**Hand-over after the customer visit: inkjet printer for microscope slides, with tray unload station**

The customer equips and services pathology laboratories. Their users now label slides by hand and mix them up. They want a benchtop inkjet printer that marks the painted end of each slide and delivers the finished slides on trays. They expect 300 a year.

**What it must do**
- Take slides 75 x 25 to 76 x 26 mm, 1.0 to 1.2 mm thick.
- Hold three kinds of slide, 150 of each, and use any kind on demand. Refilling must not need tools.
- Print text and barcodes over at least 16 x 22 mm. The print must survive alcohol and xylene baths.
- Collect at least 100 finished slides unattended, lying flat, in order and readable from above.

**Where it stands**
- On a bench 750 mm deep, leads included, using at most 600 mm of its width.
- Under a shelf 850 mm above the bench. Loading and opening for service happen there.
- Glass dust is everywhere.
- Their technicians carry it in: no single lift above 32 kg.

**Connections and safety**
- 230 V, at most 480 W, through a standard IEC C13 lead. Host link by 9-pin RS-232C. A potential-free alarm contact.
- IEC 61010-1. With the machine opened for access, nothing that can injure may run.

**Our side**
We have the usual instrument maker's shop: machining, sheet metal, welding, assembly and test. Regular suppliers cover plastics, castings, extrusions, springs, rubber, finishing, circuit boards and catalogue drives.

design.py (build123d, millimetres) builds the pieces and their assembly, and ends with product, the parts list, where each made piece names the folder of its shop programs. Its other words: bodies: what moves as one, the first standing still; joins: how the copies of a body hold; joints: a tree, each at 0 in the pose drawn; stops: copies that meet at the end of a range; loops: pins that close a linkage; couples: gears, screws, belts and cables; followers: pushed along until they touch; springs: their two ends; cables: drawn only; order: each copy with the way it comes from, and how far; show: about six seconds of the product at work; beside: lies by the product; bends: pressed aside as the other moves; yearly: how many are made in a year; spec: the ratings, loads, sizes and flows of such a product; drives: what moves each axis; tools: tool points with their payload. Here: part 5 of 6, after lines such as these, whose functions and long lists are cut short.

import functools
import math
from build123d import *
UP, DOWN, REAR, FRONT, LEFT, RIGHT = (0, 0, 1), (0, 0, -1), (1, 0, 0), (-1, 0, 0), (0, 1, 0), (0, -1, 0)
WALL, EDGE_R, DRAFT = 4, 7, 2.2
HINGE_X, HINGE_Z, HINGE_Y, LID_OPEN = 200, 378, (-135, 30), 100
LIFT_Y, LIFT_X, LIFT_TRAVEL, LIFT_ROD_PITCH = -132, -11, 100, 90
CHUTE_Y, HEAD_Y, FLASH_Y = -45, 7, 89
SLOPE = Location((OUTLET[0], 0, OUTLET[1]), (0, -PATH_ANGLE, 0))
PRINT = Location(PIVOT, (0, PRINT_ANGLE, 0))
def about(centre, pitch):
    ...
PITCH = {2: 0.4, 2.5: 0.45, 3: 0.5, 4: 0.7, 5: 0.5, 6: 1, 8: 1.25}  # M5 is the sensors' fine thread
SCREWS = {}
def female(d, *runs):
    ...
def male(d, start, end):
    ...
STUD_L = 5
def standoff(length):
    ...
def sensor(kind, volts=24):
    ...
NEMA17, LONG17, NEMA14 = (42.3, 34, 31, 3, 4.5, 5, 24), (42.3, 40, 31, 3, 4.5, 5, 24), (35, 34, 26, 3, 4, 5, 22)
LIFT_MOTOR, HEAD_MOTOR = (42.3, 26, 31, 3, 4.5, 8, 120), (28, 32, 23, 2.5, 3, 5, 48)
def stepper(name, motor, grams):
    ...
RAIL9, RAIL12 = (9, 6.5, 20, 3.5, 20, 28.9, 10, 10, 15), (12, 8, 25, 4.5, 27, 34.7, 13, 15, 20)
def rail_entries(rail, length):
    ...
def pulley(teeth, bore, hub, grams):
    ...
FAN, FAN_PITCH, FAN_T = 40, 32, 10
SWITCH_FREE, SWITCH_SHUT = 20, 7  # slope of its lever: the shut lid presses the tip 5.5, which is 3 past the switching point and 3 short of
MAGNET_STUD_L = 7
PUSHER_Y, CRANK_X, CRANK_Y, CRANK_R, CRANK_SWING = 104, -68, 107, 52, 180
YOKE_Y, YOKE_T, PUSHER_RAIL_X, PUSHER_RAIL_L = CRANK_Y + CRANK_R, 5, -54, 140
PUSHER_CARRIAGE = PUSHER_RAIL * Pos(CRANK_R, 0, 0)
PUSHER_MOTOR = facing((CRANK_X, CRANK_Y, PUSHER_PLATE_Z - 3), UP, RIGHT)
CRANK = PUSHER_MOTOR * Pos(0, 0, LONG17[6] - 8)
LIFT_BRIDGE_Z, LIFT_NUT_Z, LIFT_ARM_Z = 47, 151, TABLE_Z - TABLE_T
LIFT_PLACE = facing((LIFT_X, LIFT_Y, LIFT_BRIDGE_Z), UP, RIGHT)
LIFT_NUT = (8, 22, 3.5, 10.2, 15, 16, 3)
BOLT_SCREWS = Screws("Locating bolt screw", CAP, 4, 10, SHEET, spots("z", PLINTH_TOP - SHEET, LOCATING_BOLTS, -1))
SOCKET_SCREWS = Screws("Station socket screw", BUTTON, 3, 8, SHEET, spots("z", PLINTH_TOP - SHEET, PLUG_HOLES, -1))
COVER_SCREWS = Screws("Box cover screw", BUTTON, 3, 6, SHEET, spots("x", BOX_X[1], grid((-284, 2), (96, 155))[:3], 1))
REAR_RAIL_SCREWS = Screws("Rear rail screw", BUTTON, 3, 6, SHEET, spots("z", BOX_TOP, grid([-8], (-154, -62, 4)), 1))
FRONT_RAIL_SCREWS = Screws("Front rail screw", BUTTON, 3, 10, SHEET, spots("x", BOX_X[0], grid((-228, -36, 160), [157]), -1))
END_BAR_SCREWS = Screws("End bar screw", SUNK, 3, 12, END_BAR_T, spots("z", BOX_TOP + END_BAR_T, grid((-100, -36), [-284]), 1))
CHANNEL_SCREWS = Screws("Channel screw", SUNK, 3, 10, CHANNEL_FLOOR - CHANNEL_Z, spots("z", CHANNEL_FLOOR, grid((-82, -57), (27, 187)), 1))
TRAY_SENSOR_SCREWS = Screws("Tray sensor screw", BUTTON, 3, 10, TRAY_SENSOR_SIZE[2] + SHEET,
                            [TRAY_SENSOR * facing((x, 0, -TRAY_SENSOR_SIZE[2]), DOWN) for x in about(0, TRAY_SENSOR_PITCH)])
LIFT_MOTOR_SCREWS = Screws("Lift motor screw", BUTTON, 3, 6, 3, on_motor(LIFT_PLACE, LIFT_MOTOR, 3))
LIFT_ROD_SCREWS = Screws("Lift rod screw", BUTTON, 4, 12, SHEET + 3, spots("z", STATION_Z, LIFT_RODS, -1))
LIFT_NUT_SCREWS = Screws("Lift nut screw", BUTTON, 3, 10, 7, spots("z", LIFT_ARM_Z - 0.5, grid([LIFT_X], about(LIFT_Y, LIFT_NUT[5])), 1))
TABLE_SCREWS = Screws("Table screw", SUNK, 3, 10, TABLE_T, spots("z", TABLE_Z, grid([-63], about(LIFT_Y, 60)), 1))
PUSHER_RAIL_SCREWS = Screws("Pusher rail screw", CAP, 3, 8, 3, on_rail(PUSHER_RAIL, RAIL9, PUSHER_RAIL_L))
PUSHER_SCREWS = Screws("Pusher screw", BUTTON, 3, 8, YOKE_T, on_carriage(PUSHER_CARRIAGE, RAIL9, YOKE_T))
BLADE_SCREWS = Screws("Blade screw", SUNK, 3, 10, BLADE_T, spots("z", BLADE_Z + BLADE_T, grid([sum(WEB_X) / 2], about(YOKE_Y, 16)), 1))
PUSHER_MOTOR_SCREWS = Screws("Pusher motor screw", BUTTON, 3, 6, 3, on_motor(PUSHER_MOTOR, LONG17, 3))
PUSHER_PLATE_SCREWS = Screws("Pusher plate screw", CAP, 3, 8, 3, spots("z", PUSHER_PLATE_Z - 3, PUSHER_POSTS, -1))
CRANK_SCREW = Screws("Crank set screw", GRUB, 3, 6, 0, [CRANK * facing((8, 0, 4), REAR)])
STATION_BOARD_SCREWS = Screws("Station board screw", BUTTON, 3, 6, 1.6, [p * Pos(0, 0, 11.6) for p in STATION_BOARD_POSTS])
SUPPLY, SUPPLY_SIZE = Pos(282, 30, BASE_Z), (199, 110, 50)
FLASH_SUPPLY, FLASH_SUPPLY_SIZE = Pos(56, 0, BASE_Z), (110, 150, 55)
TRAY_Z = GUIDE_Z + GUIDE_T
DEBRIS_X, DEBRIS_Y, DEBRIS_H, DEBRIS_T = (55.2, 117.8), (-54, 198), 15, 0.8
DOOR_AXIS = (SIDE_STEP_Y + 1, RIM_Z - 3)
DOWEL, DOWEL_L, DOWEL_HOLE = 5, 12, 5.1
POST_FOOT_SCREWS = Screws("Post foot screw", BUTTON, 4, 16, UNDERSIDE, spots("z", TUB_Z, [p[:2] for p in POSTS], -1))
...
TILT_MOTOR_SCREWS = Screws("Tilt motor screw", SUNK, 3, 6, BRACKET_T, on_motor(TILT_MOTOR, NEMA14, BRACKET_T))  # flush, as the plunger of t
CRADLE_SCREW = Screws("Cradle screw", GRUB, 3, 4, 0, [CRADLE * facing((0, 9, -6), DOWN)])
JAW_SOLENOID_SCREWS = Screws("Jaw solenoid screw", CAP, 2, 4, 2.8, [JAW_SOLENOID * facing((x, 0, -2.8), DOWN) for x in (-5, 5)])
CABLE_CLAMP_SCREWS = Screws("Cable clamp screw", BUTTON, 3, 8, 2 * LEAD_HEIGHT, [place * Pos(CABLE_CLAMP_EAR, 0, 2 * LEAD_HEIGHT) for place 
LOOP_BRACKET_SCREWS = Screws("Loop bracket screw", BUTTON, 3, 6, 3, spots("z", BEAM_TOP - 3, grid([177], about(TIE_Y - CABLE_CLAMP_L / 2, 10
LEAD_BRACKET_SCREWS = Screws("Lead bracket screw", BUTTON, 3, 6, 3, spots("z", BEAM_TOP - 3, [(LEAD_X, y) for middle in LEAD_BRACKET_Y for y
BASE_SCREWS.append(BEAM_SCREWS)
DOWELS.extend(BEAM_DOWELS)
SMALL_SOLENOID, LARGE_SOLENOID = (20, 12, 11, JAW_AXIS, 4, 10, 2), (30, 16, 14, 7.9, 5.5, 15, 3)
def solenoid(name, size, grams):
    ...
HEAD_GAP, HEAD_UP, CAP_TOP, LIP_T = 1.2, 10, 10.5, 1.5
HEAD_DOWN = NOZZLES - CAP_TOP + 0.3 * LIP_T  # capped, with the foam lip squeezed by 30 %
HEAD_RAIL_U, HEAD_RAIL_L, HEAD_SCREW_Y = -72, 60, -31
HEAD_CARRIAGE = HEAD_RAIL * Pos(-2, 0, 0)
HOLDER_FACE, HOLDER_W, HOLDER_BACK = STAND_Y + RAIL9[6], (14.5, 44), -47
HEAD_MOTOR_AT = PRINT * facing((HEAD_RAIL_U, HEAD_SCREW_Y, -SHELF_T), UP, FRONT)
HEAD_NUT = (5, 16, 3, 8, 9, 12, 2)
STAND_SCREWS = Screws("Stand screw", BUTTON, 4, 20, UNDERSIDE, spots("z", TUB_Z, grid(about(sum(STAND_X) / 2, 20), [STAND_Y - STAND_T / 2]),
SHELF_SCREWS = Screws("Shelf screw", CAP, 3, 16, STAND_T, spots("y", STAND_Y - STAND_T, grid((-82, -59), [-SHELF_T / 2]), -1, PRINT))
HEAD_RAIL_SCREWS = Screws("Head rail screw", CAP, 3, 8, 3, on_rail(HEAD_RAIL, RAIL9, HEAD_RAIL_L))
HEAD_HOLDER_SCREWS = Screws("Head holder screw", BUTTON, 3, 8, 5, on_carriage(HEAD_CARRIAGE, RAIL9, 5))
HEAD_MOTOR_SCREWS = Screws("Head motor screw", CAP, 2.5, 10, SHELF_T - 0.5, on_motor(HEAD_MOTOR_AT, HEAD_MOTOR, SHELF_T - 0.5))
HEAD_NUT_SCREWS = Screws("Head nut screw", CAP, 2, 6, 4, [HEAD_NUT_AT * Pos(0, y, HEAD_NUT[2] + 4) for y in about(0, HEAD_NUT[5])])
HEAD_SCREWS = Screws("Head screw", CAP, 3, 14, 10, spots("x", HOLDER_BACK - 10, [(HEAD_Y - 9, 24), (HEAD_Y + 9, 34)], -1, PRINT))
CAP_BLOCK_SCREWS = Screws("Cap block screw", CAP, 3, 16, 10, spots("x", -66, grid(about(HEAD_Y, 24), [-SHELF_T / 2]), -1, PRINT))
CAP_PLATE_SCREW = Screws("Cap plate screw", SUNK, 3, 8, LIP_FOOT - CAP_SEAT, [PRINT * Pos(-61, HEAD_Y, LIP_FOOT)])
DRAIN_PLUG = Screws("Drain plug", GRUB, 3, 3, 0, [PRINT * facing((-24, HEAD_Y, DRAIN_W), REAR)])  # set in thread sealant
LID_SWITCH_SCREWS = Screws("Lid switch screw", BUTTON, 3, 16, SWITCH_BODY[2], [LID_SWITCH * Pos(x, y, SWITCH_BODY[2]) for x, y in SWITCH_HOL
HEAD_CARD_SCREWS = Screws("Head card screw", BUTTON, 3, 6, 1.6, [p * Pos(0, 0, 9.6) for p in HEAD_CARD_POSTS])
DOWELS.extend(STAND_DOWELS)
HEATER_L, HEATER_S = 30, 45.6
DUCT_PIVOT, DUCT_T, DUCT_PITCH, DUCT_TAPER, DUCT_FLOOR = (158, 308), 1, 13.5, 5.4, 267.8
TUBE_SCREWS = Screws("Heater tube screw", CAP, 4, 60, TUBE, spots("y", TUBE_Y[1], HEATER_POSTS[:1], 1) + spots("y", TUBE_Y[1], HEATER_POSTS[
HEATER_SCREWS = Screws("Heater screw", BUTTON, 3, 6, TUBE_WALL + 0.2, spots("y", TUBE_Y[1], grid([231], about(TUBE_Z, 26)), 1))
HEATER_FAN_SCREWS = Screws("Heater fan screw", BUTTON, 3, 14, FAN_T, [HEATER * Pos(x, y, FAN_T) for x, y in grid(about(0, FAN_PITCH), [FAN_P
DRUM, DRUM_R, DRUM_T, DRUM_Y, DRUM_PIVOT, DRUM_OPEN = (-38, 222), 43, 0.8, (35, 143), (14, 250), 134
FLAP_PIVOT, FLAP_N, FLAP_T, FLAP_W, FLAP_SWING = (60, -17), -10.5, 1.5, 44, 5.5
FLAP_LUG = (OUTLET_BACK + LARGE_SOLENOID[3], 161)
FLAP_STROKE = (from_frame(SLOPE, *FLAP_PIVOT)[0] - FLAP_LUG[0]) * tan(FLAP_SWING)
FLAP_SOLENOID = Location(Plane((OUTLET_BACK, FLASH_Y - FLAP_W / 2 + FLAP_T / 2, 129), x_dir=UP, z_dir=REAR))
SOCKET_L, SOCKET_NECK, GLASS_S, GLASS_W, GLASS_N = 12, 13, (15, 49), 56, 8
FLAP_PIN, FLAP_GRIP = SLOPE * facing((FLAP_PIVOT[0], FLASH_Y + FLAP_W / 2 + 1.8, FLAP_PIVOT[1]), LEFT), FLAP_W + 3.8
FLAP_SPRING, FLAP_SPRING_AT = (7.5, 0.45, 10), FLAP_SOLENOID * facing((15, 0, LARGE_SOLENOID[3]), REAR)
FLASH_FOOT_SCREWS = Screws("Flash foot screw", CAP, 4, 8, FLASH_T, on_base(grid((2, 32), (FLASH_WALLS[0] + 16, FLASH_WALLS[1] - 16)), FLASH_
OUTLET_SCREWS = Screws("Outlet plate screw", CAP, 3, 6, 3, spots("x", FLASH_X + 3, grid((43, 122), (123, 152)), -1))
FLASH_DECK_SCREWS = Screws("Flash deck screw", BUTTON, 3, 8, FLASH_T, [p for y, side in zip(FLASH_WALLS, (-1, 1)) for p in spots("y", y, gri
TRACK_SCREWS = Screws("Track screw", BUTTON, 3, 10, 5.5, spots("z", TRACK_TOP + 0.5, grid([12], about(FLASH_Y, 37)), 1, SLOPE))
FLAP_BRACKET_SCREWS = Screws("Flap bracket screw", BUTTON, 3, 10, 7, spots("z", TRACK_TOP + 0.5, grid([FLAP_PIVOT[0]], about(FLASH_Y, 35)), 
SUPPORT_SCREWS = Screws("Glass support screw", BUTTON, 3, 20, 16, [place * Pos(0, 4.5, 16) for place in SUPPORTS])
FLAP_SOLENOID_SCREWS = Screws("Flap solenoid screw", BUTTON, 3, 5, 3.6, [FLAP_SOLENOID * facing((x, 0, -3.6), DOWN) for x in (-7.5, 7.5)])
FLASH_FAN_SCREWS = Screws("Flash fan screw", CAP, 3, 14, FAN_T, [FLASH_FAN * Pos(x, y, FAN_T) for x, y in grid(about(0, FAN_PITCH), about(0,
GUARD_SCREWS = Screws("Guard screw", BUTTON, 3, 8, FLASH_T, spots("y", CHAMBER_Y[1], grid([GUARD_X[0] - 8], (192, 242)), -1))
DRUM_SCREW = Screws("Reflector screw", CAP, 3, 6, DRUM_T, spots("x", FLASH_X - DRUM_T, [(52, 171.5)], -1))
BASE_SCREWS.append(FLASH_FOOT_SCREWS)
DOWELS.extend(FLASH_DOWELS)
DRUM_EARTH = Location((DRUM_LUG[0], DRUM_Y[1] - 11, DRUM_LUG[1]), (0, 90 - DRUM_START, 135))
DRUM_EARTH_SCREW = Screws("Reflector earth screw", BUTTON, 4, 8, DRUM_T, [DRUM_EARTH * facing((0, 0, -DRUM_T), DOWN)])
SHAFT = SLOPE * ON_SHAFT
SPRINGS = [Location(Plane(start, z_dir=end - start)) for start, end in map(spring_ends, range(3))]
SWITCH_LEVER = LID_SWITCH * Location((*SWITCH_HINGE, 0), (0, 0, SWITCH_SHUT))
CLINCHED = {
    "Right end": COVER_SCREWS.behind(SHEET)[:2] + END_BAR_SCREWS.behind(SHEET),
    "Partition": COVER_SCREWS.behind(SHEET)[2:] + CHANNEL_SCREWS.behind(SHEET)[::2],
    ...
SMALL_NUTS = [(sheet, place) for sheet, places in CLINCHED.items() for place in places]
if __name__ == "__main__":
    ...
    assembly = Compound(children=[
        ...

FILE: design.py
        *TRAVEL_PULLEY_SCREW.copies(),  # Travel pulley screw
        *BRACKET_SCREWS.copies(),  # Bracket screw
        *CLAMP_SCREWS.copies(),  # Belt clamp screw
        *TILT_MOTOR_SCREWS.copies(),  # Tilt motor screw
        *CRADLE_SCREW.copies(),  # Cradle screw
        *JAW_SOLENOID_SCREWS.copies(),  # Jaw solenoid screw
        *GRIP_SCREWS.copies(),  # Belt grip screw
        *CABLE_CLAMP_SCREWS.copies(),  # Cable clamp screw
        *LOOP_BRACKET_SCREWS.copies(),  # Loop bracket screw
        *LEAD_BRACKET_SCREWS.copies(),  # Lead bracket screw
        *STAND_SCREWS.copies(),  # Stand screw
        *SHELF_SCREWS.copies(),  # Shelf screw
        *HEAD_RAIL_SCREWS.copies(),  # Head rail screw
        *HEAD_HOLDER_SCREWS.copies(),  # Head holder screw
        *HEAD_MOTOR_SCREWS.copies(),  # Head motor screw
        *HEAD_NUT_SCREWS.copies(),  # Head nut screw
        *HEAD_SCREWS.copies(),  # Head screw
        *CAP_BLOCK_SCREWS.copies(),  # Cap block screw
        *CAP_PLATE_SCREW.copies(),  # Cap plate screw
        *LID_SWITCH_SCREWS.copies(),  # Lid switch screw
        *HEAD_CARD_SCREWS.copies(),  # Head card screw
        *DRAIN_PLUG.copies(),  # Drain plug
        *TUBE_SCREWS.copies(),  # Heater tube screw
        *HEATER_SCREWS.copies(),  # Heater screw
        *HEATER_FAN_SCREWS.copies(),  # Heater fan screw
        *FLASH_FOOT_SCREWS.copies(),  # Flash foot screw
        *OUTLET_SCREWS.copies(),  # Outlet plate screw
        *FLASH_DECK_SCREWS.copies(),  # Flash deck screw
        *TRACK_SCREWS.copies(),  # Track screw
        *FLAP_BRACKET_SCREWS.copies(),  # Flap bracket screw
        *SUPPORT_SCREWS.copies(),  # Glass support screw
        *FLAP_SOLENOID_SCREWS.copies(),  # Flap solenoid screw
        *FLASH_FAN_SCREWS.copies(),  # Flash fan screw
        *GUARD_SCREWS.copies(),  # Guard screw
        *DRUM_SCREW.copies(),  # Reflector screw
        *DRUM_EARTH_SCREW.copies(),  # Reflector earth screw
    ])


# ---------------------------------------------------------------- product
def made(material, finish, *names, **more):
    return {name: {"folder": name.lower().replace(" ", "_"), "material": material, "finish": finish, **more} for name in names}


def bought(name, material, finish, grams, threads=None, **more):
    return {"bought": name, "material": material, "finish": finish, "grams": grams, **({"threads": threads} if threads else {}), **more}


def motor(case, shaft, name, size, grams, shaft_grams):
    return {case: stepper(name, size, grams), shaft: bought(name, "stainless steel 303", "steel", shaft_grams)}


def nut(name, size, grams):
    return bought(name, "brass", "brass", grams, female(size[6], *[((0, y, 0), (0, y, size[2])) for y in about(0, size[5])]))


def guide(name, rail, length):
    return dict(zip((f"{name} rail", f"{name} carriage"), rail_entries(rail, length)))


def one(*names):
    return [f"{name}-1" for name in names]


def several(name, count, first=1):
    return [f"{name}-{k}" for k in range(first, first + count)]


def all_of(*sets):
    return [copy for screws in sets for copy in several(screws.name, len(screws.places))]


def point(place, *offset):
    return [round(v, 3) for v in (place * Pos(*offset) if offset else place).position]


def way(frame, direction):
    return [round(v, 6) for v in (frame * Pos(*direction)).position - frame.position]


def hinge(name, on, at, axis, span=None, **more):
    return {"name": name, "type": "hinge", "on": on, "moves": name, "at": list(at), "axis": list(axis), **({"range": list(span)} if span else {}), **more}


def slide(name, on, at, axis, span, **more):
    return {**hinge(name, on, at, axis, span, **more), "type": "slide"}


def stop(joint, at, *between):
    return {"joint": joint, "at": at, "between": list(between)}


def joined(how, host, *copies):
    return [[copy, host, how] for copy in copies]


WHITE, GREY, BLACK = "#d9d9d6 paint", "#46474d paint", "black anodised"
STEPPER17, STEPPER14 = "stepper motor NEMA 17 x 34, 0.26 N m, 1.3 A", "stepper motor NEMA 14 x 34, 0.18 N m, 0.8 A"
LONG_STEPPER17 = "stepper motor NEMA 17 x 40, 0.4 N m, 1.3 A"
LIFT_UNIT, HEAD_UNIT = "lead screw stepper motor NEMA 17 x 26, Tr8 x 2, 120 long, 1 A", "lead screw stepper motor NEMA 11 x 32, Tr5 x 2, 48 long, 0.67 A"
GEARED, IDLER_UNIT = "geared stepper motor 28 mm, 12 V, gearbox 1:64", "toothed idler GT2, 20 teeth, with ball bearings on an M4 stud"
JAW_UNIT, FLAP_UNIT = "push solenoid 12 V, 12 W at 10 % duty, frame 20 x 12 x 11", "pull solenoid 24 V, 12 W at 25 % duty, frame 30 x 16 x 14"
LID_HINGE, DOOR_HINGE = "concealed torque hinge with gooseneck arm, 2.5 N m, stop at 100 degrees", "cranked torque hinge 26 mm, 0.2 N m, stops at 0 and 120 degrees"
KEYPAD, STATION_LINK = "membrane keypad, six keys, with two-digit LED display and 5 V I2C interface", "floating docking connector, 8 poles, 24 V 3 A"
SWITCH = "door interlock switch, size V3, with long-travel lever: 8.5 mm, switching at 2.5; 250 V 5 A"
FEED_THROUGH = "high-voltage feed-through socket 2 mm, 15 kV, M8 neck, with potted lead"
UP_SLOPE, DOWN_SLOPE, PRINT_UP = way(SLOPE, REAR), way(SLOPE, FRONT), way(PRINT, UP)
SWING, LIFT_RANGE, DUCT_OPEN = 2 * LEVER_SWING, (-LIFT_TRAVEL - 2, 1.5), 97

PIECES = {
    **made("PC-ABS V0", WHITE, "Hood", "Lid"),
    **made("ABS V0", WHITE, "Door"),
    **made("ABS", "light grey plastic", "Slide tray"),
    **made("steel DC01", GREY, "Tub", "Plinth", "Box shell", "Notch liner", "Right end", "Partition", "Left end", "Box cover"),
    **made("mild steel S235", GREY, "Foot bar"),
    **made("steel DC01", "zinc steel", "Lift bridge", "Right panel", "Left panel", "Carrier beam", "Carrier bracket", "Loop bracket", "Lead bracket", "Socket guard",
           "Flap bracket", "Keeper"),
    **made("aluminium 6061-T6", "aluminium", "Base plate", "Front rail", "End bar", "Rear rail", "Lift carriage", "Pusher plate", "Crank", "Front post", "Left rear post",
           "Right rear post", "Heater post", "Feeder deck", "Slider", "Motor wall", "Bearing wall", "Chute wall", "Shutter", "Belt clamp"),
    **made("aluminium 6061-T6", "hard anodised aluminium", "Cradle", "Jaw", "Flash track", "Channel"),  # sealed with PTFE, so that glass slides on them
    **made("aluminium 6061-T6", BLACK, "Magazine holder", "Receptacle", "Flag", "Print stand", "Print shelf", "Head holder", "Cap block", "Outlet plate"),
    **made("aluminium 6063-T6", "aluminium", "Heater tube"),
    **made("aluminium 5052-H32", "aluminium", "Lift table", "Reflector end", "Reflector ear"),
    **made("aluminium 5052-H32", BLACK, "Right flash wall", "Left flash wall"),
    **made("aluminium 5052-H32", "polished aluminium", "Reflector"),
    **made("stainless steel 304", "stainless steel", "Rear panel", "Tray guide", "Cartridge bay", "Debris tray", "Magazine", "Air duct", "Duct floor", "Flash deck", "Flash mask",
           "Flap lever"),
    **made("stainless steel 303", "stainless steel", "Locating bolt", "Driver disc", "Duct pin", "Flap pin", "Reflector pin"),
    **made("stainless steel 303", "ground steel", "Ejector shaft"),
    **made("stainless spring steel 301", "stainless steel", "Leaf", flexible=True),
    **made("spring steel", "steel", "Return spring", "Jaw spring", "Flap spring", flexible=True),
    **made("acetal (POM)", "white plastic", "Pusher", "Blade", "Ejector ring"),
    **made("ABS", "red plastic", "Cap plate"),
    **made("PTFE", "white plastic", "Glass support"),
    **made("acrylic", "clear", "Chute cover", "Sill guard"),
    **made("foam", "black foam", "Cap lip"),  # closed-cell EPDM
    **made("foam", "black foam", "Landing pad"),  # slow-recovery polyurethane, which gives back next to nothing of a blow
    **made("silicone", "dark grey rubber", "Reflector pad"),
    **made("FR4", "green", "Control board", "Station board"),
    **motor("Pusher motor", "Pusher rotor", LONG_STEPPER17, LONG17, 275, 5),
    **motor("Ejector motor", "Ejector rotor", LONG_STEPPER17, LONG17, 275, 5),
    **motor("Travel motor", "Travel rotor", STEPPER17, NEMA17, 215, 5),
    **motor("Tilt motor", "Tilt rotor", STEPPER14, NEMA14, 167, 5),
    **motor("Lift motor", "Lift spindle", LIFT_UNIT, LIFT_MOTOR, 160, 50),
    **motor("Head motor", "Head spindle", HEAD_UNIT, HEAD_MOTOR, 104, 9),
    "Lift nut": nut(LIFT_UNIT, LIFT_NUT, 14),
    "Head nut": nut(HEAD_UNIT, HEAD_NUT, 6),
    "Shutter motor": bought(GEARED, "zinc steel", "zinc steel", 34),
    "Shutter motor shaft": bought(GEARED, "brass", "brass", 2),
    "Jaw solenoid": solenoid(JAW_UNIT, SMALL_SOLENOID, 10),
    "Jaw plunger": bought(JAW_UNIT, "nickel-plated steel", "steel", 2.5, male(2, (-11, 0, JAW_AXIS), (-16, 0, JAW_AXIS))),
    "Flap solenoid": solenoid(FLAP_UNIT, LARGE_SOLENOID, 30),
    "Flap plunger": bought(FLAP_UNIT, "nickel-plated steel", "steel", 7),
    **guide("Pusher", RAIL9, PUSHER_RAIL_L),
    **guide("Feeder", RAIL9, FEED_RAIL_L),
    **guide("Carrier", RAIL12, CARRIER_RAIL_L),
    **guide("Head", RAIL9, HEAD_RAIL_L),
    "Lift rod": bought("hardened shaft 8 h6 x 144, one end tapped M4", "hardened shaft steel", "ground steel", 56, female(4, ((0, 0, 0), (0, 0, 10)))),
    "Ball bush": bought("linear ball bush 8 x 15 x 24, standard, 274 N", "bearing steel", "ground steel", 16),
    "Bearing outer ring": {"bought": "BEARING 688"},
    "Bearing inner ring": {"bought": "BEARING 688"},
    "Motor pulley": pulley(SMALL_TEETH, 5, 16, 6),
    "Shaft pulley": pulley(BIG_TEETH, SHAFT_D, 20, 32),
    "Idler stud": bought(IDLER_UNIT, "zinc steel", "zinc steel", 8, male(4, (0, 0, 0), (0, 0, -8))),
    "Idler": bought(IDLER_UNIT, "aluminium 6061", "aluminium", 4),
    "Ejector belt": bought("timing belt GT2, 6 mm, 100 teeth", "rubber", "black rubber", 2),
    "Travel belt": bought("timing belt GT2, 6 mm, 270 teeth", "rubber", "black rubber", 5),
    "Belt grip": bought("toothed clamp plate for GT2 belt, 24 x 20 x 3", "aluminium 6061", "aluminium", 3.7),
    "Stack rod": bought("hard-metal rod 3 x 40, ground", "tungsten carbide", "dark grey steel", 4),
    "Slider rod": bought("hard-metal rod 3 x 30, ground", "tungsten carbide", "dark grey steel", 3),
    "Chute rod": bought("hard-metal rod 3 x 350, ground", "tungsten carbide", "dark grey steel", 36),
    "Roller": bought("hard-metal sleeve 3 x 7 x 21, ground", "tungsten carbide", "dark grey steel", 9.5),
    "Tail pin": bought("headed grooved pin 4 x 20", "stainless steel 303", "stainless steel", 2.2),
    "Tube spacer": bought("spacer sleeve 4.3 x 7 x 46", "aluminium 6061", "aluminium", 3),
    "Spring rod": bought("ground rod 6 x 270", "stainless steel 303", "stainless steel", 60),
    **{name: bought(f"grooved pin {d} x {length}, ISO {norm}", "stainless steel 303", "stainless steel", round(d * d * length * 0.0062, 1)) for name, d, length, norm in (
        ("Crank pin", 5, 16, 8745), ("Holder pin", 4, 20, 8742), ("Rail pin", 4, 12, 8745), ("Disc pin", 3, DISC_PIN_L, 8740), ("Lever pin", 4, 12, 8745), ("Jaw pin", 2.5, 16, 8745),
        ("Link pin", 2, 6, 8740))},
    **{name: {"bought": f"ISO2338 {d}x{length}", "material": "stainless steel 304", "finish": "stainless steel"} for name, d, length in (
        ("Stop pin", 3, 14), ("Roller pin", 3, 40), ("Slide stop", 4, 35), ("Shutter stop", SHUTTER_PIN, 32), ("Tilt stop", TILT_PIN, 12), ("Dowel", DOWEL, DOWEL_L))},  # plain, m6
    "Small clinch nut": {"bought": "CLINCH M3"},
    "Main earth stud": {"bought": "STUD M4x20"},
    "Earth stud": {"bought": "STUD M4x10"},
    "Earth nut": {"bought": "ISO4032 M4"},
    "Idler nut": {"bought": "ISO4032 M4"},
    "Serial socket nut": {"bought": "ISO4032 M3"},
    "O-ring": {"bought": "ORING 3x1", "material": "rubber EPDM"},
    "Buffer": bought("rubber stop buffer 8 x 7 with M3 stud", "rubber", "black rubber", 1, male(3, (0, 0, 0), (0, 0, -STUD_L))),
    "Well plug": bought("blanking plug for a 9 mm hole", "rubber", "grey rubber", 0.2),
    "Bumper": bought("self-adhesive rubber bumper 8 x 2", "rubber", "black rubber", 0.1),
    "Grommet": bought("cable grommet, bore 12, for a 16 mm hole in 2 mm sheet", "rubber", "black rubber", 1),
    "Lead grommet": bought("cable grommet, bore 3.5, for a 6.4 mm hole in 1.5 mm sheet", "rubber", "black rubber", 0.2),
    "Duct washer": bought("silicone washer 3 x 9 x 2.5", "silicone", "dark grey rubber", 0.2),
    "Shutter buffer": bought("rubber buffer sleeve 3.8 x 7 x 10, 70 Shore A", "rubber", "black rubber", 0.3),
    "Cable clamp": bought("flat cable clamp 12 mm wide, for an M3 screw", "PA6", "white plastic", 1),
    "Shaft clip": {"bought": "DIN6799 6"},
    "Disc clip": {"bought": "DIN6799 12"},
    "Pin clip": {"bought": "DIN6799 2.3"},
    "Lock nut": {"bought": "ISO4035 M8"},
    "Hood insert": {"bought": "INSERT M4x8"},
    "Lid insert": {"bought": "INSERT M4x8"},
    "Station board post": {"bought": "STANDOFF M3x10"},
    "Head card post": standoff(8),
    "Control board post": standoff(10),
    "Pusher post": standoff(40),
    "Levelling foot": bought("levelling foot 38 mm, M8 x 20", "stainless steel 304", "stainless steel", 85, male(8, (0, 0, 30), (0, 0, 10.5))),
    "Printer foot": bought("instrument foot 27 x 14 with M6 stud", "aluminium 6061", "aluminium", 22, male(6, (0, 0, 22), (0, 0, 14))),
    "Knob": bought("knob 12 mm, M3", "PA6", "black plastic", 1, female(3, ((0, 0, 0), (0, 0, 8)))),
    "Lid hinge": bought(LID_HINGE, "zinc die-cast", "zinc steel", 15),
    "Lid hinge arm": bought(LID_HINGE, "zinc steel", "zinc steel", 25),
    "Lid magnet": bought("pot magnet 16 x 4.5 with M4 stud, 40 N", "nickel-plated steel", "nickel", 7.5, male(4, (0, 0, 0), (0, 0, -MAGNET_STUD_L))),
    "Door hinge": bought(DOOR_HINGE, "zinc die-cast", "zinc steel", 15),
    "Door leaf": bought(DOOR_HINGE, "zinc die-cast", "zinc steel", 12, female(3, *[(point(door_leaf_place(), x, -WALL, 9), point(door_leaf_place(), x, -WALL - 4, 9)) for x in (-8, 8)])),
    "Station socket": bought(f"{STATION_LINK}, socket", "PBT-GF30 V0", "#8a8a84 plastic", 12, female(3, *[((x, 0, 0), (x, 0, 7)) for x in about(0, 30)])),
    "Station plug": bought(f"{STATION_LINK}, plug", "PBT-GF30 V0", "#8a8a84 plastic", 12, female(3, *[((x, 0, 0), (x, 0, -5)) for x in about(0, 30)])),
    "Mains inlet": bought("IEC 60320 C14 inlet with two-pole switch and filter, 250 V 6 A", "PA6 V0", "black plastic", 45),
    "Fuse holder": bought("snap-in fuse holder 5 x 20 with fuse T 3.15 A, 250 V", "PA6 V0", "black plastic", 7),
    "Alarm jack": bought("snap-in jack socket 3.5 mm for the remote alarm", "PA6 V0", "black plastic", 3),
    "DIL switch": bought("snap-in DIL switch, 6 ways", "PBT-GF30 V0", "red plastic", 3),
    "Serial socket": bought("D-sub socket 9 poles, with the plug of the RS-232C lead", "PBT-GF30 V0", "grey plastic", 22),
    "Screwlock": bought("female screwlock 4-40 UNC for D-sub, with M3 stud", "brass", "nickel", 0.9, male(3, (0, 0, 0), (0, 0, -6))),
    "Power supply": supply("enclosed power supply 100-240 V to 24 V 10 A, 240 W", SUPPLY_SIZE, 950),
    "Flash supply": supply("enclosed flash lamp supply 100-240 V, 200 W, with capacitor, trigger and interlock input", FLASH_SUPPLY_SIZE, 1400),
    "Earth terminal": bought("insulated ring lug M4, 1.5 mm2", "tinned copper", "red plastic", 1),
    "Pump": bought("peristaltic pump 24 V 4 W", "PP", "black plastic", 110),
    "Ink filter": bought("ink filter and damper 5 um", "PP", "white plastic", 14),
    "Ink dock": bought("needle dock for the ink cartridge, with level contact", "PP", "black plastic", 20),
    "Ink cartridge": bought("ink cartridge 280 ml with waste bag", "PP", "red plastic", 360),
    "Print head": bought("piezo inkjet head, 128 nozzles, 24 V", "PPS-GF40", "black plastic", 45,
                         female(3, *[((HOLDER_BACK, y, w), (HOLDER_BACK + 6, y, w)) for y, w in ((HEAD_Y - 9, 24), (HEAD_Y + 9, 34))])),
    "Head card": bought("driver card of the piezo head, 24 V 5 W", "FR4", "green", 22),
    "Hose fitting": bought("barbed hose fitting M3, for 3 mm bore", "brass", "brass", 1.3, male(3, (0, 0, 0), (0, 0, -4))),
    "Lid switch": bought(SWITCH, "PBT-GF30 V0", "black plastic", 6.1),
    "Switch lever": bought(SWITCH, "stainless steel 304", "stainless steel", 0.5),
    "Light barrier": bought("fork light barrier 5 mm, 24 V", "PC", "black plastic", 3, female(3, *[((x, 0, 0), (x, 0, 5)) for x in (-4, 4)])),
    "Home sensor": sensor("inductive sensor, factor 1, range 1.5 mm,"),
    "Reflex sensor": sensor("optical reflex sensor"),
    "Tray sensor": bought("flat convergent reflex sensor 20 x 14 for clear glass, switching at 5 mm, 24 V", "PC", "black plastic", 3),
    "Air sensor": sensor("temperature sensor, NTC 10k, B 3950, with screened lead and JST PH plug,", 5),
    "Sensor nut": bought("lock nut M5 x 0.5", "stainless steel 303", "steel", 0.7, female(5, ((0, 0, 0), (0, 0, 2.5)))),
    "Keypad": bought(KEYPAD, "PET", "#e2e2dc plastic", 7),
    "Display": bought(KEYPAD, "PC", "#0b7a4b plastic", 0.1),
    "Heater": bought("PTC air heater 24 V 80 W with thermostat and thermal fuse", "aluminium", "aluminium", 85,
                     female(3, *[((x, FAN_PITCH / 2, 0), (x, FAN_PITCH / 2, -6)) for x in about(0, FAN_PITCH)],
                            *[((HEATER_S / 2 + 0.2, y, -HEATER_L / 2), (HEATER_S / 2 - 5, y, -HEATER_L / 2)) for y in about(0, 26)])),
    "Fan": bought("fan 40 x 10, 24 V 1.5 W", "PBT-GF30 V0", "black plastic", 15),
    "Flash lamp": bought("xenon flash lamp, U tube, 300 Ws", "glass", "clear", 9),

    "Lamp socket": bought(FEED_THROUGH, "PTFE", "white plastic", 4, male(8, (0, 0, 0), (0, 0, -SOCKET_NECK))),
    "Lamp contact": bought(FEED_THROUGH, "brass", "brass", 0.9),
    "Filter glass": bought("filter glass 56 x 34 x 2", "glass", "clear", 9.5),
    "Slide": bought("microscope slide 76 x 26 x 1, ISO 8037-1", "glass", "clear", 4.7, prop=True),
    # set screws, and screws in bodies that move, go in with threadlocker
    **{screws.name: {"bought": f"{screws.kind} M{screws.d}x{screws.length}", "finish": "stainless steel"} for screws in SCREWS.values()},
}

THREE = (1, 2, 3)
BODIES = {
    "frame": one("Plinth", "Box shell", "Tub", "Base plate", "Hood"),
    "lid": [*one("Lid", "Lid magnet"), *several("Lid hinge arm", 2), *several("Lid insert", 5), *all_of(LID_SCREWS)],
    "switch lever": one("Switch lever"),
    "door": [*one("Door", "Knob"), *several("Door leaf", 2), *all_of(DOOR_SCREWS, KNOB_SCREW)],
    "debris tray": ["Debris tray-1", "Knob-2", *all_of(HANDLE_SCREW)],
    "reflector": [*one("Reflector", "Reflector end", "Reflector ear", "Reflector pad"), "Earth terminal-6", "Earth nut-5", *all_of(DRUM_EARTH_SCREW)],
    "reflector screw": all_of(DRUM_SCREW),
    "duct": one("Air duct", "Duct floor"),
    "ejector rotor": [*one("Ejector rotor", "Motor pulley"), *all_of(SMALL_PULLEY_SCREW)],
    "ejector": [*one("Ejector shaft", "Shaft pulley", "Flag"), *several("Bearing inner ring", 2), *several("Shaft clip", 2), *several("Driver disc", 3), *several("Disc clip", 3),
                *several("Disc pin", 3), *all_of(BIG_PULLEY_SCREW, FLAG_SCREW)],
    **{f"ring {k}": [f"{name}-{k}" for name in ("Ejector ring", "Leaf", "Leaf screw", "Lever pin", "Tail pin")] for k in THREE},
    **{f"slider {k}": [f"Slider-{k}", f"Feeder carriage-{k}", *several("Slider rod", 2, 2 * k - 1), *several("Slider screw", 4, 4 * k - 3)] for k in THREE},
    "shutter": [*one("Shutter", "Shutter motor shaft"), *all_of(SHUTTER_SCREW)],
    "roller 1": ["Roller-1"],
    "roller 2": ["Roller-2"],
    "travel rotor": ["Travel rotor-1", "Motor pulley-2", *all_of(TRAVEL_PULLEY_SCREW)],
    "idler": one("Idler"),
    "travel": [*one("Carrier carriage", "Carrier bracket", "Belt clamp", "Belt grip", "Cable clamp", "Cable clamp screw", "Tilt motor", "Tilt stop"), "Home sensor-5", "Sensor nut-5",
               *all_of(BRACKET_SCREWS, CLAMP_SCREWS, GRIP_SCREWS, TILT_MOTOR_SCREWS)],
    "tilt": [*one("Cradle", "Tilt rotor", "Jaw pin", "Jaw solenoid", "Slide"), *all_of(CRADLE_SCREW, JAW_SOLENOID_SCREWS)],
    "jaw": one("Jaw", "Jaw plunger"),
    "head": [*one("Head holder", "Head carriage", "Head nut", "Print head"), *all_of(HEAD_HOLDER_SCREWS, HEAD_NUT_SCREWS, HEAD_SCREWS)],
    "head spindle": one("Head spindle"),
    "flap": one("Flap lever", "Stop pin"),
    "flap plunger": one("Flap plunger", "Link pin"),
    "crank": [*one("Crank", "Crank pin", "Pusher rotor"), *all_of(CRANK_SCREW)],
    "pusher": [*one("Pusher", "Blade", "Pusher carriage"), *all_of(PUSHER_SCREWS, BLADE_SCREWS)],
    "lift": [*one("Lift carriage", "Lift table", "Lift nut"), *several("Ball bush", 2), *all_of(LIFT_NUT_SCREWS, TABLE_SCREWS)],
    "lift spindle": one("Lift spindle"),
}

JOINTS = [
    # moved by hand
    hinge("lid", "frame", (HINGE_X, 0, HINGE_Z), LEFT, (0, LID_OPEN), holds_by=["Lid hinge-1", "Lid hinge arm-1"]),
    hinge("switch lever", "frame", point(SWITCH_LEVER), RIGHT, (-SWITCH_SHUT, SWITCH_FREE - SWITCH_SHUT)),
    hinge("door", "frame", (0, *DOOR_AXIS), FRONT, (0, DOOR_OPEN), holds_by=["Door hinge-1", "Door leaf-1"]),
    slide("debris tray", "frame", (sum(DEBRIS_X) / 2, DEBRIS_Y[1], TRAY_Z), LEFT, (0, 280), comes_out=True, after={"door": DOOR_OPEN}),
    {**hinge("reflector screw", "frame", point(DRUM_SCREW.places[0]), FRONT, (0, 4320), comes_out=True, after={"lid": LID_OPEN}), "type": "screw", "pitch": PITCH[3]},
    hinge("reflector", "frame", (DRUM_PIVOT[0], FLASH_Y, DRUM_PIVOT[1]), LEFT, (0, DRUM_OPEN), holds_by="hand", after={"lid": LID_OPEN, "reflector screw": 4320}),
    hinge("duct", "frame", (DUCT_PIVOT[0], FLASH_Y, DUCT_PIVOT[1]), LEFT, (0, DUCT_OPEN), holds_by=["Duct washer-1", "Air duct-1"], after={"lid": LID_OPEN}),
    # feeder: turned backward, the shaft takes along the one ring whose leaf has dropped behind its tooth
    hinge("ejector", "frame", point(SHAFT, 0, 0, WALLS_S[0]), DOWN_SLOPE),
    hinge("ejector rotor", "frame", point(FEED_MOTOR), DOWN_SLOPE),
    *[hinge(f"ring {k}", "frame", point(LEVERS[k - 1]), DOWN_SLOPE, (0, SWING)) for k in THREE],
    *[slide(f"slider {k}", "frame", point(STATIONS[k - 1] * FEED_CARRIAGE), LEFT, (0, STROKE)) for k in THREE],
    hinge("shutter", "frame", point(SHUTTER_MOTOR), RIGHT, (0, SHUTTER_OPEN)),
    *[hinge(f"roller {k + 1}", "frame", point(SLOPE, s, CHUTE_Y, n), LEFT) for k, (s, n) in enumerate(ROLLERS)],
    # carrier and head
    slide("travel", "frame", point(CARRIER_CARRIAGE), LEFT, TRAVEL),
    hinge("travel rotor", "frame", point(TRAVEL_MOTOR), DOWN),
    hinge("idler", "frame", point(IDLER), DOWN),
    hinge("tilt", "travel", point(TILT_MOTOR), RIGHT, (0, TILT)),
    slide("jaw", "tilt", point(JAW_SPRING_AT), RIGHT, (0, JAW_OPEN)),
    slide("head", "frame", point(HEAD_CARRIAGE), PRINT_UP, (-HEAD_DOWN, HEAD_UP)),
    hinge("head spindle", "frame", point(HEAD_MOTOR_AT), PRINT_UP),
    # flash unit and station
    slide("flap plunger", "frame", point(FLAP_SPRING_AT), DOWN, (0, FLAP_STROKE)),
    hinge("flap", "frame", point(FLAP_PIN), RIGHT, (0, FLAP_SWING + 0.3)),
    hinge("crank", "frame", point(PUSHER_MOTOR), UP, (0, CRANK_SWING)),
    slide("pusher", "frame", point(PUSHER_CARRIAGE), RIGHT, (0, 2 * CRANK_R)),
    slide("lift", "frame", (LIFT_X, LIFT_Y, LIFT_NUT_Z), UP, LIFT_RANGE),
    hinge("lift spindle", "frame", point(LIFT_PLACE), UP),
]


def nuts_of(sheet):
    """The copies of the clinch nuts in a sheet piece."""
    return [f"Small clinch nut-{k + 1}" for k, (host, _) in enumerate(SMALL_NUTS) if host == sheet]


JOINS = [
    *joined("weld", "Box shell-1", *one("Notch liner", "Right end", "Partition", "Left end", "Plinth"), "Foot bar-2"),
    *joined("weld", "Plinth-1", "Foot bar-1"),
    *joined("weld", "Air duct-1", "Duct floor-1"),
    *joined("weld", "Flap lever-1", "Stop pin-1"),
    *joined("weld", "Reflector-1", "Reflector end-1", "Reflector ear-1"),
    *joined("glue", "Reflector end-1", "Reflector pad-1"),
    *joined("glue", "Hood-1", "Keypad-1", "Bumper-1", "Sill guard-1"),
    *joined("glue", "Cap plate-1", "Cap lip-1"),
    *joined("glue", "Front rail-1", "Landing pad-1"),
    *joined("glue", "Feeder deck-1", *several("Chute rod", 2)),
    *joined("glue", "Motor wall-1", "Spring rod-1"),
    *joined("glue", "Lift carriage-1", *several("Ball bush", 2)),
    *joined("glue", "Ejector shaft-1", *several("Bearing inner ring", 2)),
    *[join for k in THREE for join in joined("glue", f"Receptacle-{k}", *several("Stack rod", 2, 2 * k - 1)) + joined("glue", f"Slider-{k}", *several("Slider rod", 2, 2 * k - 1))],
    *[join for k in THREE for join in joined("press", f"Ejector ring-{k}", f"Lever pin-{k}", f"Tail pin-{k}")],
    *[[f"Disc pin-{k}", host, "press"] for k in THREE for host in (f"Driver disc-{k}", "Ejector shaft-1")],
    *[join for sheet in CLINCHED for join in joined("press", f"{sheet}-1", *nuts_of(sheet))],
    *joined("press", "Box shell-1", *several("Station board post", 4)),
    *joined("press", "Base plate-1", *several("Dowel", len(DOWELS))),
    *joined("press", "Hood-1", *several("Hood insert", 4)),  # these and the lid's are melted in, and hold by their knurls
    *joined("press", "Lid-1", *several("Lid insert", 5)),
    *joined("press", "Hood-1", "Well plug-1"),
    *joined("press", "Feeder deck-1", *several("Roller pin", 2)),
    # the earth studs are self-clinching: their ribs bite into the sheet, and their nuts draw them up
    *[[*one(*pair), "press"] for pair in (("Crank pin", "Crank"), ("Holder pin", "Magazine holder"), ("Jaw pin", "Cradle"), ("Slide stop", "Print stand"),
                                          ("Link pin", "Flap plunger"), ("Bearing outer ring", "Motor wall"), ("Rail pin", "Front rail"), ("Main earth stud", "Tub"),
                                          ("Earth stud", "Rear panel"), ("Shutter stop", "Left panel"), ("Shutter buffer", "Shutter stop"), ("Tilt stop", "Carrier bracket"))],
    *joined("press", "Bearing wall-1", "Bearing outer ring-2"),
    *joined("press", "Left flash wall-1", "Earth stud-2"),
    *joined("press", "Lamp contact-1", "Flash lamp-1"),  # it is plugged into the spring contacts of all three sockets, and pulls out by hand
    *joined("snap", "Box shell-1", "Grommet-1"),
    *joined("snap", "Partition-1", "Grommet-2"),
    *joined("snap", "Socket guard-1", *several("Lead grommet", 3)),
    *joined("snap", "Rear panel-1", *several("Fuse holder", 2), "Alarm jack-1", "DIL switch-1"),
    *[[foot, "Plinth-1", "rests"] for foot in several("Printer foot", 4)],
    *joined("rests", "Cradle-1", "Slide-1"),
    *[[f"Slide tray-{k + 1}", f"Slide tray-{k}", "rests"] for k in range(1, 10)],
]

STOPS = [
    stop("lid", 0, "Lid magnet-1", "Keeper-1"), stop("lid", LID_OPEN, "Lid hinge arm-1", "Lid hinge-1"),
    stop("door", 0, "Door leaf-1", "Door hinge-1"), stop("door", DOOR_OPEN, "Door leaf-1", "Door hinge-1"),
    stop("reflector", 0, "Reflector-1", "Outlet plate-1"), stop("reflector", DRUM_OPEN, "Reflector-1", "Air duct-1"),
    stop("duct", 0, "Duct floor-1", "Heater tube-1"), stop("duct", DUCT_OPEN, "Air duct-1", "Hood-1"),
    *[stop(f"slider {k}", end, f"Slider-{k}", "Feeder deck-1") for k in THREE for end in (0, STROKE)],
    stop("shutter", 0, "Shutter-1", "Shutter buffer-1"), stop("tilt", 0, "Cradle-1", "Tilt stop-1"),
    *[stop("travel", end, "Carrier carriage-1", buffer) for end, buffer in zip(TRAVEL, several("Buffer", 2))],
    stop("jaw", 0, "Jaw-1", "Slide-1"), stop("jaw", JAW_OPEN, "Jaw plunger-1", "Jaw solenoid-1"),
    stop("head", -HEAD_DOWN, "Print head-1", "Cap lip-1"), stop("head", HEAD_UP, "Head carriage-1", "Buffer-3"),
    stop("flap", 0, "Flap lever-1", "Buffer-4"), stop("flap plunger", FLAP_STROKE, "Flap plunger-1", "Flap solenoid-1"),
    stop("lift", LIFT_RANGE[0], "Lift nut-1", "Lift motor-1"), stop("lift", LIFT_RANGE[1], "Lift carriage-1", "Rear rail-1"),
]

LOOPS = [
    *[{"between": [f"slider {k}", f"ring {k}"], "type": "slot", "at": point(LEVERS[k - 1], 0, LEVER_R, 9), "axis": UP_SLOPE, "along": way(SLOPE, UP)} for k in THREE],
    {"between": ["pusher", "crank"], "type": "slot", "at": point(CRANK, -CRANK_R, 0, 14), "axis": UP, "along": REAR},
    {"between": ["flap", "flap plunger"], "type": "slot", "at": [FLAP_LUG[0], FLAP_SOLENOID.position.Y, FLAP_LUG[1]], "axis": LEFT, "along": REAR},
]

LEAD = 2  # of both lead screws
COUPLES = [
    {"follows": "ejector rotor", "drive": "ejector", "between": ["Motor pulley-1", "Shaft pulley-1"], "belt": "Ejector belt-1"},
    {"follows": "travel rotor", "drive": "travel", "ratio": 360 / (2 * SMALL_TEETH), "between": ["Motor pulley-2", "Belt clamp-1"], "belt": "Travel belt-1"},
    {"follows": "idler", "drive": "travel rotor", "between": ["Idler-1", "Motor pulley-2"], "belt": "Travel belt-1"},
    {"follows": "head spindle", "drive": "head", "ratio": -360 / LEAD, "between": ["Head spindle-1", "Head nut-1"], "unit": True},
    {"follows": "lift spindle", "drive": "lift", "ratio": -360 / LEAD, "between": ["Lift spindle-1", "Lift nut-1"], "unit": True},
]

SPRING_ENDS = [
    *[{"copy": f"Return spring-{k}", "from": [f"ring {k}", point(SPRINGS[k - 1])], "to": ["frame", point(SPRINGS[k - 1], 0, 0, SPRING_L)]} for k in THREE],
    {"copy": "Jaw spring-1", "from": ["tilt", point(JAW_SPRING_AT)], "to": ["jaw", point(JAW_SPRING_AT, 0, 0, JAW_SPRING[2])]},
    {"copy": "Flap spring-1", "from": ["frame", point(FLAP_SPRING_AT)], "to": ["flap plunger", point(FLAP_SPRING_AT, 0, 0, FLAP_SPRING[2])]},
]

DRIVES = [{"joint": joint, "by": one(fixed, moving), "rated": rated, "peak": peak, "speed": speed} for joint, fixed, moving, rated, peak, speed in (
    ("ejector", "Ejector motor", "Ejector rotor", 0.85, 1.15, 180),
    ("shutter", "Shutter motor", "Shutter motor shaft", 0.03, 0.034, 90),
    ("travel", "Travel motor", "Travel rotor", 20, 26, 300),
    ("tilt", "Tilt motor", "Tilt rotor", 0.12, 0.18, 180),
    ("jaw", "Jaw solenoid", "Jaw plunger", 1.2, 4, 40),
    ("head", "Head motor", "Head spindle", 30, 45, 15),
    ("flap plunger", "Flap solenoid", "Flap plunger", 3.5, 10, 45),
    ("crank", "Pusher motor", "Pusher rotor", 0.28, 0.38, 240),
    ("lift", "Lift motor", "Lift spindle", 60, 90, 15),
)]


def put(what, source=None, travel=60, **more):
    """One step: a piece's first copy by its name, a group, or a list of copies."""
    copies = what if isinstance(what, list) else [what if what[0] == "@" or what[-1].isdigit() else f"{what}-1"]
    return {"put": copies, **({"from": list(source), "travel": travel} if source else {}), **more}


def fasten(*sets, only=slice(None), travel=4):
    """The steps that drive these sets of screws, each along its own axis."""
    steps = []
    for screws in sets:
        ways = {}
        for copy, place in list(zip(all_of(screws), screws.places))[only]:
            ways.setdefault(tuple(way(place, UP)), []).append(copy)
        steps += [put(copies, axis, screws.length + travel) for axis, copies in ways.items()]
    return steps


def group(name, *steps):
    return {"group": name, "steps": list(steps)}


def clinched(sheet, *more):
    """A sheet piece with its clinch nuts and what else is pressed into it, as a group of its name."""
    return group(sheet.lower(), put(sheet), *[put([copy], way(place, UP), 5) for copy, place in zip(nuts_of(sheet), CLINCHED[sheet])], *more)


def earthed(k, source):
    return put(f"Earth terminal-{k}", source, 15), put(f"Earth nut-{k}", source, 15)


def opposite(direction):
    return [-v for v in direction]


def scaled(direction, length):
    return [round(v * length, 3) for v in direction]


DECK_UP, DECK_DOWN, PRINT_DOWN, PRINT_FRONT = way(SLOPE, UP), way(SLOPE, DOWN), opposite(PRINT_UP), way(PRINT, FRONT)

STATION_STEPS = [
    group("box shell", put("Box shell"), put(several("Station board post", 4), DOWN, 15)), clinched("Partition"), clinched("Right end"), clinched("Left end"),
    put("@box shell"), put("Foot bar-2", LEFT, 440), put("@partition", RIGHT, 340), put("Notch liner", REAR, 30), put("@right end", RIGHT, 40), put("@left end", LEFT, 40),
    group("plinth", put("Plinth"), put("Foot bar", DOWN, 20)), put("@plinth", REAR, 40),
    put("Grommet", REAR, 10), put("Grommet-2", LEFT, 10), put("End bar", UP, 20), *fasten(END_BAR_SCREWS), put("Tray sensor", LEFT, 20), *fasten(TRAY_SENSOR_SCREWS, travel=150),
    put(several("Locating bolt", 3), UP, 20), put("Station socket", UP, 20), *fasten(BOLT_SCREWS, SOCKET_SCREWS, travel=70),
    put(several("Lock nut", 4), DOWN, 20), put(several("Levelling foot", 4), DOWN, 30),
    put("Station board", UP, 170), *fasten(STATION_BOARD_SCREWS),
    put([*several("Home sensor", 2), "Reflex sensor-3"], LEFT, 30), put([*several("Sensor nut", 2), "Sensor nut-11"], LEFT, 25),
    group("front rail", put("Front rail"), put("Rail pin", UP, 15)), put("@front rail", path=[[8, 0, 0], [0, 0, 60]]), *fasten(FRONT_RAIL_SCREWS),
    group("lift drive", put("Lift bridge"), put(one("Lift motor", "Lift spindle", "Lift nut"), DOWN, 150), *fasten(LIFT_MOTOR_SCREWS)),
    put("@lift drive", path=[[-14, 0, 0], [0, 0, 170]]), put(several("Lift rod", 2), UP, 170), *fasten(LIFT_ROD_SCREWS),
    group("lift carriage", put("Lift carriage"), put(several("Ball bush", 2), DOWN, 30)),
    put("@lift carriage", UP, 50), *fasten(LIFT_NUT_SCREWS), put("Lift table", UP, 50), *fasten(TABLE_SCREWS),
    group("pusher drive", put("Pusher plate"), put(one("Pusher motor", "Pusher rotor"), DOWN, 40), *fasten(PUSHER_MOTOR_SCREWS), put("Home sensor-3", DOWN, 30),
          put("Sensor nut-3", UP, 20), put("Crank", UP, 20),
          *fasten(CRANK_SCREW), put("Crank pin", UP, 20)),
    group("pusher", put("Channel"), put("Pusher rail", DOWN, 20), *fasten(PUSHER_RAIL_SCREWS), put("Pusher carriage", LEFT, 60), put("Pusher", DOWN, 40), *fasten(PUSHER_SCREWS),
          put(several("Pusher post", 4), DOWN, 20), put("Blade", UP, 10), *fasten(BLADE_SCREWS),
          put("@pusher drive", DOWN, 50), *fasten(PUSHER_PLATE_SCREWS)),
    put("@pusher", path=[[0, 0, 0.5], [20, 0, 0], [0, 0, 120]]), *fasten(CHANNEL_SCREWS), put("Landing pad", REAR, 10),
    group("box cover", put("Box cover"), put("Rear rail", FRONT, 40), *fasten(REAR_RAIL_SCREWS)),
    put("@box cover", UP, 100), *fasten(COVER_SCREWS),
]

CARRIER_STEPS = [
    group("cradle", put("Cradle"), put("Jaw pin", RIGHT, 20),
          group("jaw solenoid", put("Jaw solenoid"), put("Jaw spring", LEFT, 15), put("Jaw plunger", LEFT, 45)),
          put("@jaw solenoid", PRINT_DOWN, 30), *fasten(JAW_SOLENOID_SCREWS), put("Jaw", RIGHT, 20), put("Slide", PRINT_UP, 15)),
    group("carrier", put("Carrier bracket"), put("Tilt stop", RIGHT, 15), put(one("Tilt motor", "Tilt rotor"), LEFT, 40), *fasten(TILT_MOTOR_SCREWS), put("Home sensor-5", DOWN, 30),
          put("Sensor nut-5", UP, 20)),
    group("carrier drive", put("Carrier beam"), put("Carrier rail", UP, 20), *fasten(CARRIER_RAIL_SCREWS), put("Carrier carriage", RIGHT, 60), put(several("Buffer", 2), UP, 10),
          put(one("Travel motor", "Travel rotor"), DOWN, 120), *fasten(TRAVEL_MOTOR_SCREWS), put("Motor pulley-2", UP, 30), *fasten(TRAVEL_PULLEY_SCREW),
          put(one("Idler stud", "Idler"), UP, 20), put("Idler nut", DOWN, 15), put("Home sensor-4", UP, 30), put("Sensor nut-4", DOWN, 20),
          put("@carrier", UP, 40), *fasten(BRACKET_SCREWS), put("Belt clamp", UP, 40), *fasten(CLAMP_SCREWS), put("Travel belt", in_place="wound"),
          put("Belt grip", UP, 30), *fasten(GRIP_SCREWS), put("@cradle", RIGHT, 50), *fasten(CRADLE_SCREW, travel=40),
          put("Loop bracket", REAR, 50), *fasten(LOOP_BRACKET_SCREWS), put(several("Cable clamp", 2), UP, 10), *fasten(CABLE_CLAMP_SCREWS, only=slice(2)),
          put(several("Lead bracket", 2), REAR, 40), *fasten(LEAD_BRACKET_SCREWS), put(several("Cable clamp", 2, 3), UP, 10), *fasten(CABLE_CLAMP_SCREWS, only=slice(2, 4))),
    put("@carrier drive", UP, 150), *fasten(BEAM_SCREWS),
]

FLASH_STEPS = [
    group("lamp wall", put("Left flash wall"), put("Earth stud-2", LEFT, 15), put("Fan-2", LEFT, 20), *fasten(FLASH_FAN_SCREWS)),
    put("@lamp wall", UP, 120), put("Right flash wall", UP, 120),
    group("outlet", put("Outlet plate"), put("Flap solenoid", REAR, 30), *fasten(FLAP_SOLENOID_SCREWS), put("Flap spring", UP, 50)),
    put("@outlet", FRONT, 60), *fasten(OUTLET_SCREWS, FLASH_FOOT_SCREWS),
    group("flap", put("Flap lever"), put("Stop pin", DECK_UP, 20), clinched("Flap bracket"), put("@flap bracket", DECK_UP, 30), put("Flap pin", LEFT, 60),
          put(several("Pin clip", 2, 3), way(FLAP_PIN, FRONT), 10), put("Flap plunger", DOWN, 20), put("Link pin", RIGHT, 12)),
    group("flash floor", clinched("Flash deck"), put("@flash deck"), put("Flash track", DECK_UP, 20), put("Flash mask", DECK_UP, 20), put("Buffer-4", DECK_DOWN, 15),
          put("@flap", DECK_DOWN, 40), *fasten(TRACK_SCREWS, FLAP_BRACKET_SCREWS), put("Reflex sensor-2", DECK_DOWN, 30), put("Sensor nut-8", DECK_DOWN, 20)),
    put("@flash floor", UP, 150), *fasten(FLASH_DECK_SCREWS), put("Earth terminal-4", RIGHT, 15), put("Earth terminal-5", RIGHT, 15), put("Earth nut-4", RIGHT, 15),
    put([*several("Lamp socket", 3), *several("Lamp contact", 3)], RIGHT, 20),
    group("filter", put("Glass support-1"), put("Filter glass", RIGHT, 20), put("Glass support-2", RIGHT, 30)), put("@filter", DECK_UP, 80), *fasten(SUPPORT_SCREWS),
    clinched("Socket guard", put(several("Lead grommet", 3), DOWN, 10)), put("@socket guard", LEFT, 20), *fasten(GUARD_SCREWS),
    put("Air sensor-2", LEFT, 30), put("Sensor nut-10", LEFT, 20), put("Flash lamp", path=[[0, -12, 0], [0, 0, 80]]),
    group("reflector", put("Reflector"), put("Reflector end", RIGHT, 20), put("Reflector ear", LEFT, 20), put("Reflector pad", RIGHT, 20), *fasten(DRUM_EARTH_SCREW),
          put("Earth terminal-6", way(DRUM_EARTH, UP), 15), put("Earth nut-5", way(DRUM_EARTH, UP), 15)),
    put("@reflector", FRONT, 120), put("Reflector pin", LEFT, 140), put(several("Pin clip", 2, 5), FRONT, 10), *fasten(DRUM_SCREW),
]

PRINT_STEPS = [
    group("cap", put("Cap block"), put("Hose fitting", RIGHT, 15), *fasten(DRAIN_PLUG), put("O-ring", PRINT_UP, 10), put("Cap plate", PRINT_UP, 15), *fasten(CAP_PLATE_SCREW),
          put("Cap lip", PRINT_UP, 10)),
    group("shelf", put("Print shelf"), put(one("Head motor", "Head spindle", "Head nut"), PRINT_DOWN, 70), *fasten(HEAD_MOTOR_SCREWS), put("Home sensor-6", PRINT_DOWN, 30),
          put("Sensor nut-6", PRINT_UP, 20),
          put("@cap", PRINT_UP, 30), *fasten(CAP_BLOCK_SCREWS)),
    group("head", put("Head holder"), put("Print head", opposite(PRINT_FRONT), 20), *fasten(HEAD_SCREWS)),
    group("print unit", put("Print stand"), put("Head rail", LEFT, 20), *fasten(HEAD_RAIL_SCREWS), put("Head carriage", PRINT_UP, 60), put("Buffer-3", LEFT, 10), put("@shelf", LEFT, 40),
          *fasten(SHELF_SCREWS), put("@head", PRINT_UP, 60), *fasten(HEAD_HOLDER_SCREWS, HEAD_NUT_SCREWS), put("Slide stop", LEFT, 40),
          put(one("Lid switch", "Switch lever"), RIGHT, 15), *fasten(LID_SWITCH_SCREWS),
          put(several("Head card post", 4), RIGHT, 15), put("Head card", RIGHT, 15), *fasten(HEAD_CARD_SCREWS)),
    put("@print unit", UP, 200), *fasten(STAND_SCREWS),
]


def ejector_unit(k):
    return group(f"freewheel {k}", put(f"Ejector ring-{k}"), put(f"Driver disc-{k}", DOWN_SLOPE, 25), put(f"Disc clip-{k}", way(DISCS[k - 1], FRONT), 25),
                 put([f"Lever pin-{k}", f"Tail pin-{k}"], UP_SLOPE, 25), put(f"Leaf-{k}", DOWN_SLOPE, 15), *fasten(LEAF_SCREWS, only=slice(k - 1, k)))


FEEDER_STEPS = [
    *map(ejector_unit, THREE),
    group("motor wall", put("Motor wall"), put(["Bearing outer ring-1", "Bearing inner ring-1"], DOWN_SLOPE, 15), put(one("Ejector motor", "Ejector rotor"), UP_SLOPE, 40),
          *fasten(FEED_MOTOR_SCREWS), put("Motor pulley", DOWN_SLOPE, 25), *fasten(SMALL_PULLEY_SCREW)),
    group("bearing wall", put("Bearing wall"), put(["Bearing outer ring-2", "Bearing inner ring-2"], UP_SLOPE, 15)),
    group("ejector", put("Ejector shaft"), *[put(f"@freewheel {k}", UP_SLOPE, 260) for k in THREE], *[put(f"Disc pin-{k}", way(DISCS[k - 1] * DISC_PIN, UP), 25) for k in THREE],
          put("@motor wall", DOWN_SLOPE, 50), put("@bearing wall", UP_SLOPE, 30), put(several("Shaft clip", 2), RIGHT, 15), put("Shaft pulley", DOWN_SLOPE, 40), *fasten(BIG_PULLEY_SCREW),
          put("Ejector belt", in_place="wound"), put("Flag", DOWN_SLOPE, 10), *fasten(FLAG_SCREW), put("Spring rod", UP_SLOPE, 280)),
    *[group(f"slider {k}", put(f"Slider-{k}"), put(several("Slider rod", 2, 2 * k - 1), DECK_UP, 10)) for k in THREE],
    *[group(f"receptacle {k}", put(f"Receptacle-{k}"), put(several("Stack rod", 2, 2 * k - 1), RIGHT, 40)) for k in THREE],
    group("deck", put("Feeder deck"), put(several("Chute rod", 2), DECK_UP, 15), put(several("Roller", 2), DECK_UP, 20), put(several("Roller pin", 2), LEFT, 50),
          put("Reflex sensor", DECK_DOWN, 30), put("Sensor nut-7", DECK_DOWN, 20), put(several("Feeder rail", 3), DECK_UP, 20), *fasten(FEED_RAIL_SCREWS),
          put(several("Feeder carriage", 3), RIGHT, 50)),
    group("right panel", put("Right panel"), put("Light barrier", LEFT, 20), *fasten(BARRIER_SCREWS)),
    group("left panel", put("Left panel"), put("Shutter stop", LEFT, 35), put("Shutter buffer", RIGHT, 15),
          put(one("Shutter motor", "Shutter motor shaft"), LEFT, 20), *fasten(SHUTTER_MOTOR_SCREWS),
          put("Shutter", RIGHT, 20), *fasten(SHUTTER_SCREW), put(several("Heater post", 2), LEFT, 20), *fasten(HEATER_POST_SCREWS)),
    # each slider is set on its lever's pin from above, in view, before the springs are hooked on
    group("feeder", put("@deck"), put("@ejector", DECK_DOWN, 40), put("@right panel", RIGHT, 40), *fasten(RIGHT_PANEL_SCREWS),
          *[put(f"@slider {k}", DECK_UP, 30) for k in THREE], *fasten(SLIDER_SCREWS), *[put(f"@receptacle {k}", DECK_UP, 70) for k in reversed(THREE)], *fasten(RECEPTACLE_SCREWS),
          put(several("Return spring", 3), DECK_DOWN, 40), put("Magazine holder", LEFT, 50), *fasten(HOLDER_SCREWS), put("Holder pin", LEFT, 25),
          put("Chute wall", DECK_UP, 15), put("Chute cover", LEFT, 50), *fasten(CHUTE_COVER_SCREWS), put("@left panel", path=[scaled(DECK_UP, 5), [0, 60, 0]]), *fasten(LEFT_PANEL_SCREWS),
          put(several("Control board post", 8), RIGHT, 15), put("Control board", RIGHT, 15), *fasten(CONTROL_SCREWS)),
    put("@feeder", UP, 300), *fasten(FEEDER_FOOT_SCREWS, travel=380),
]
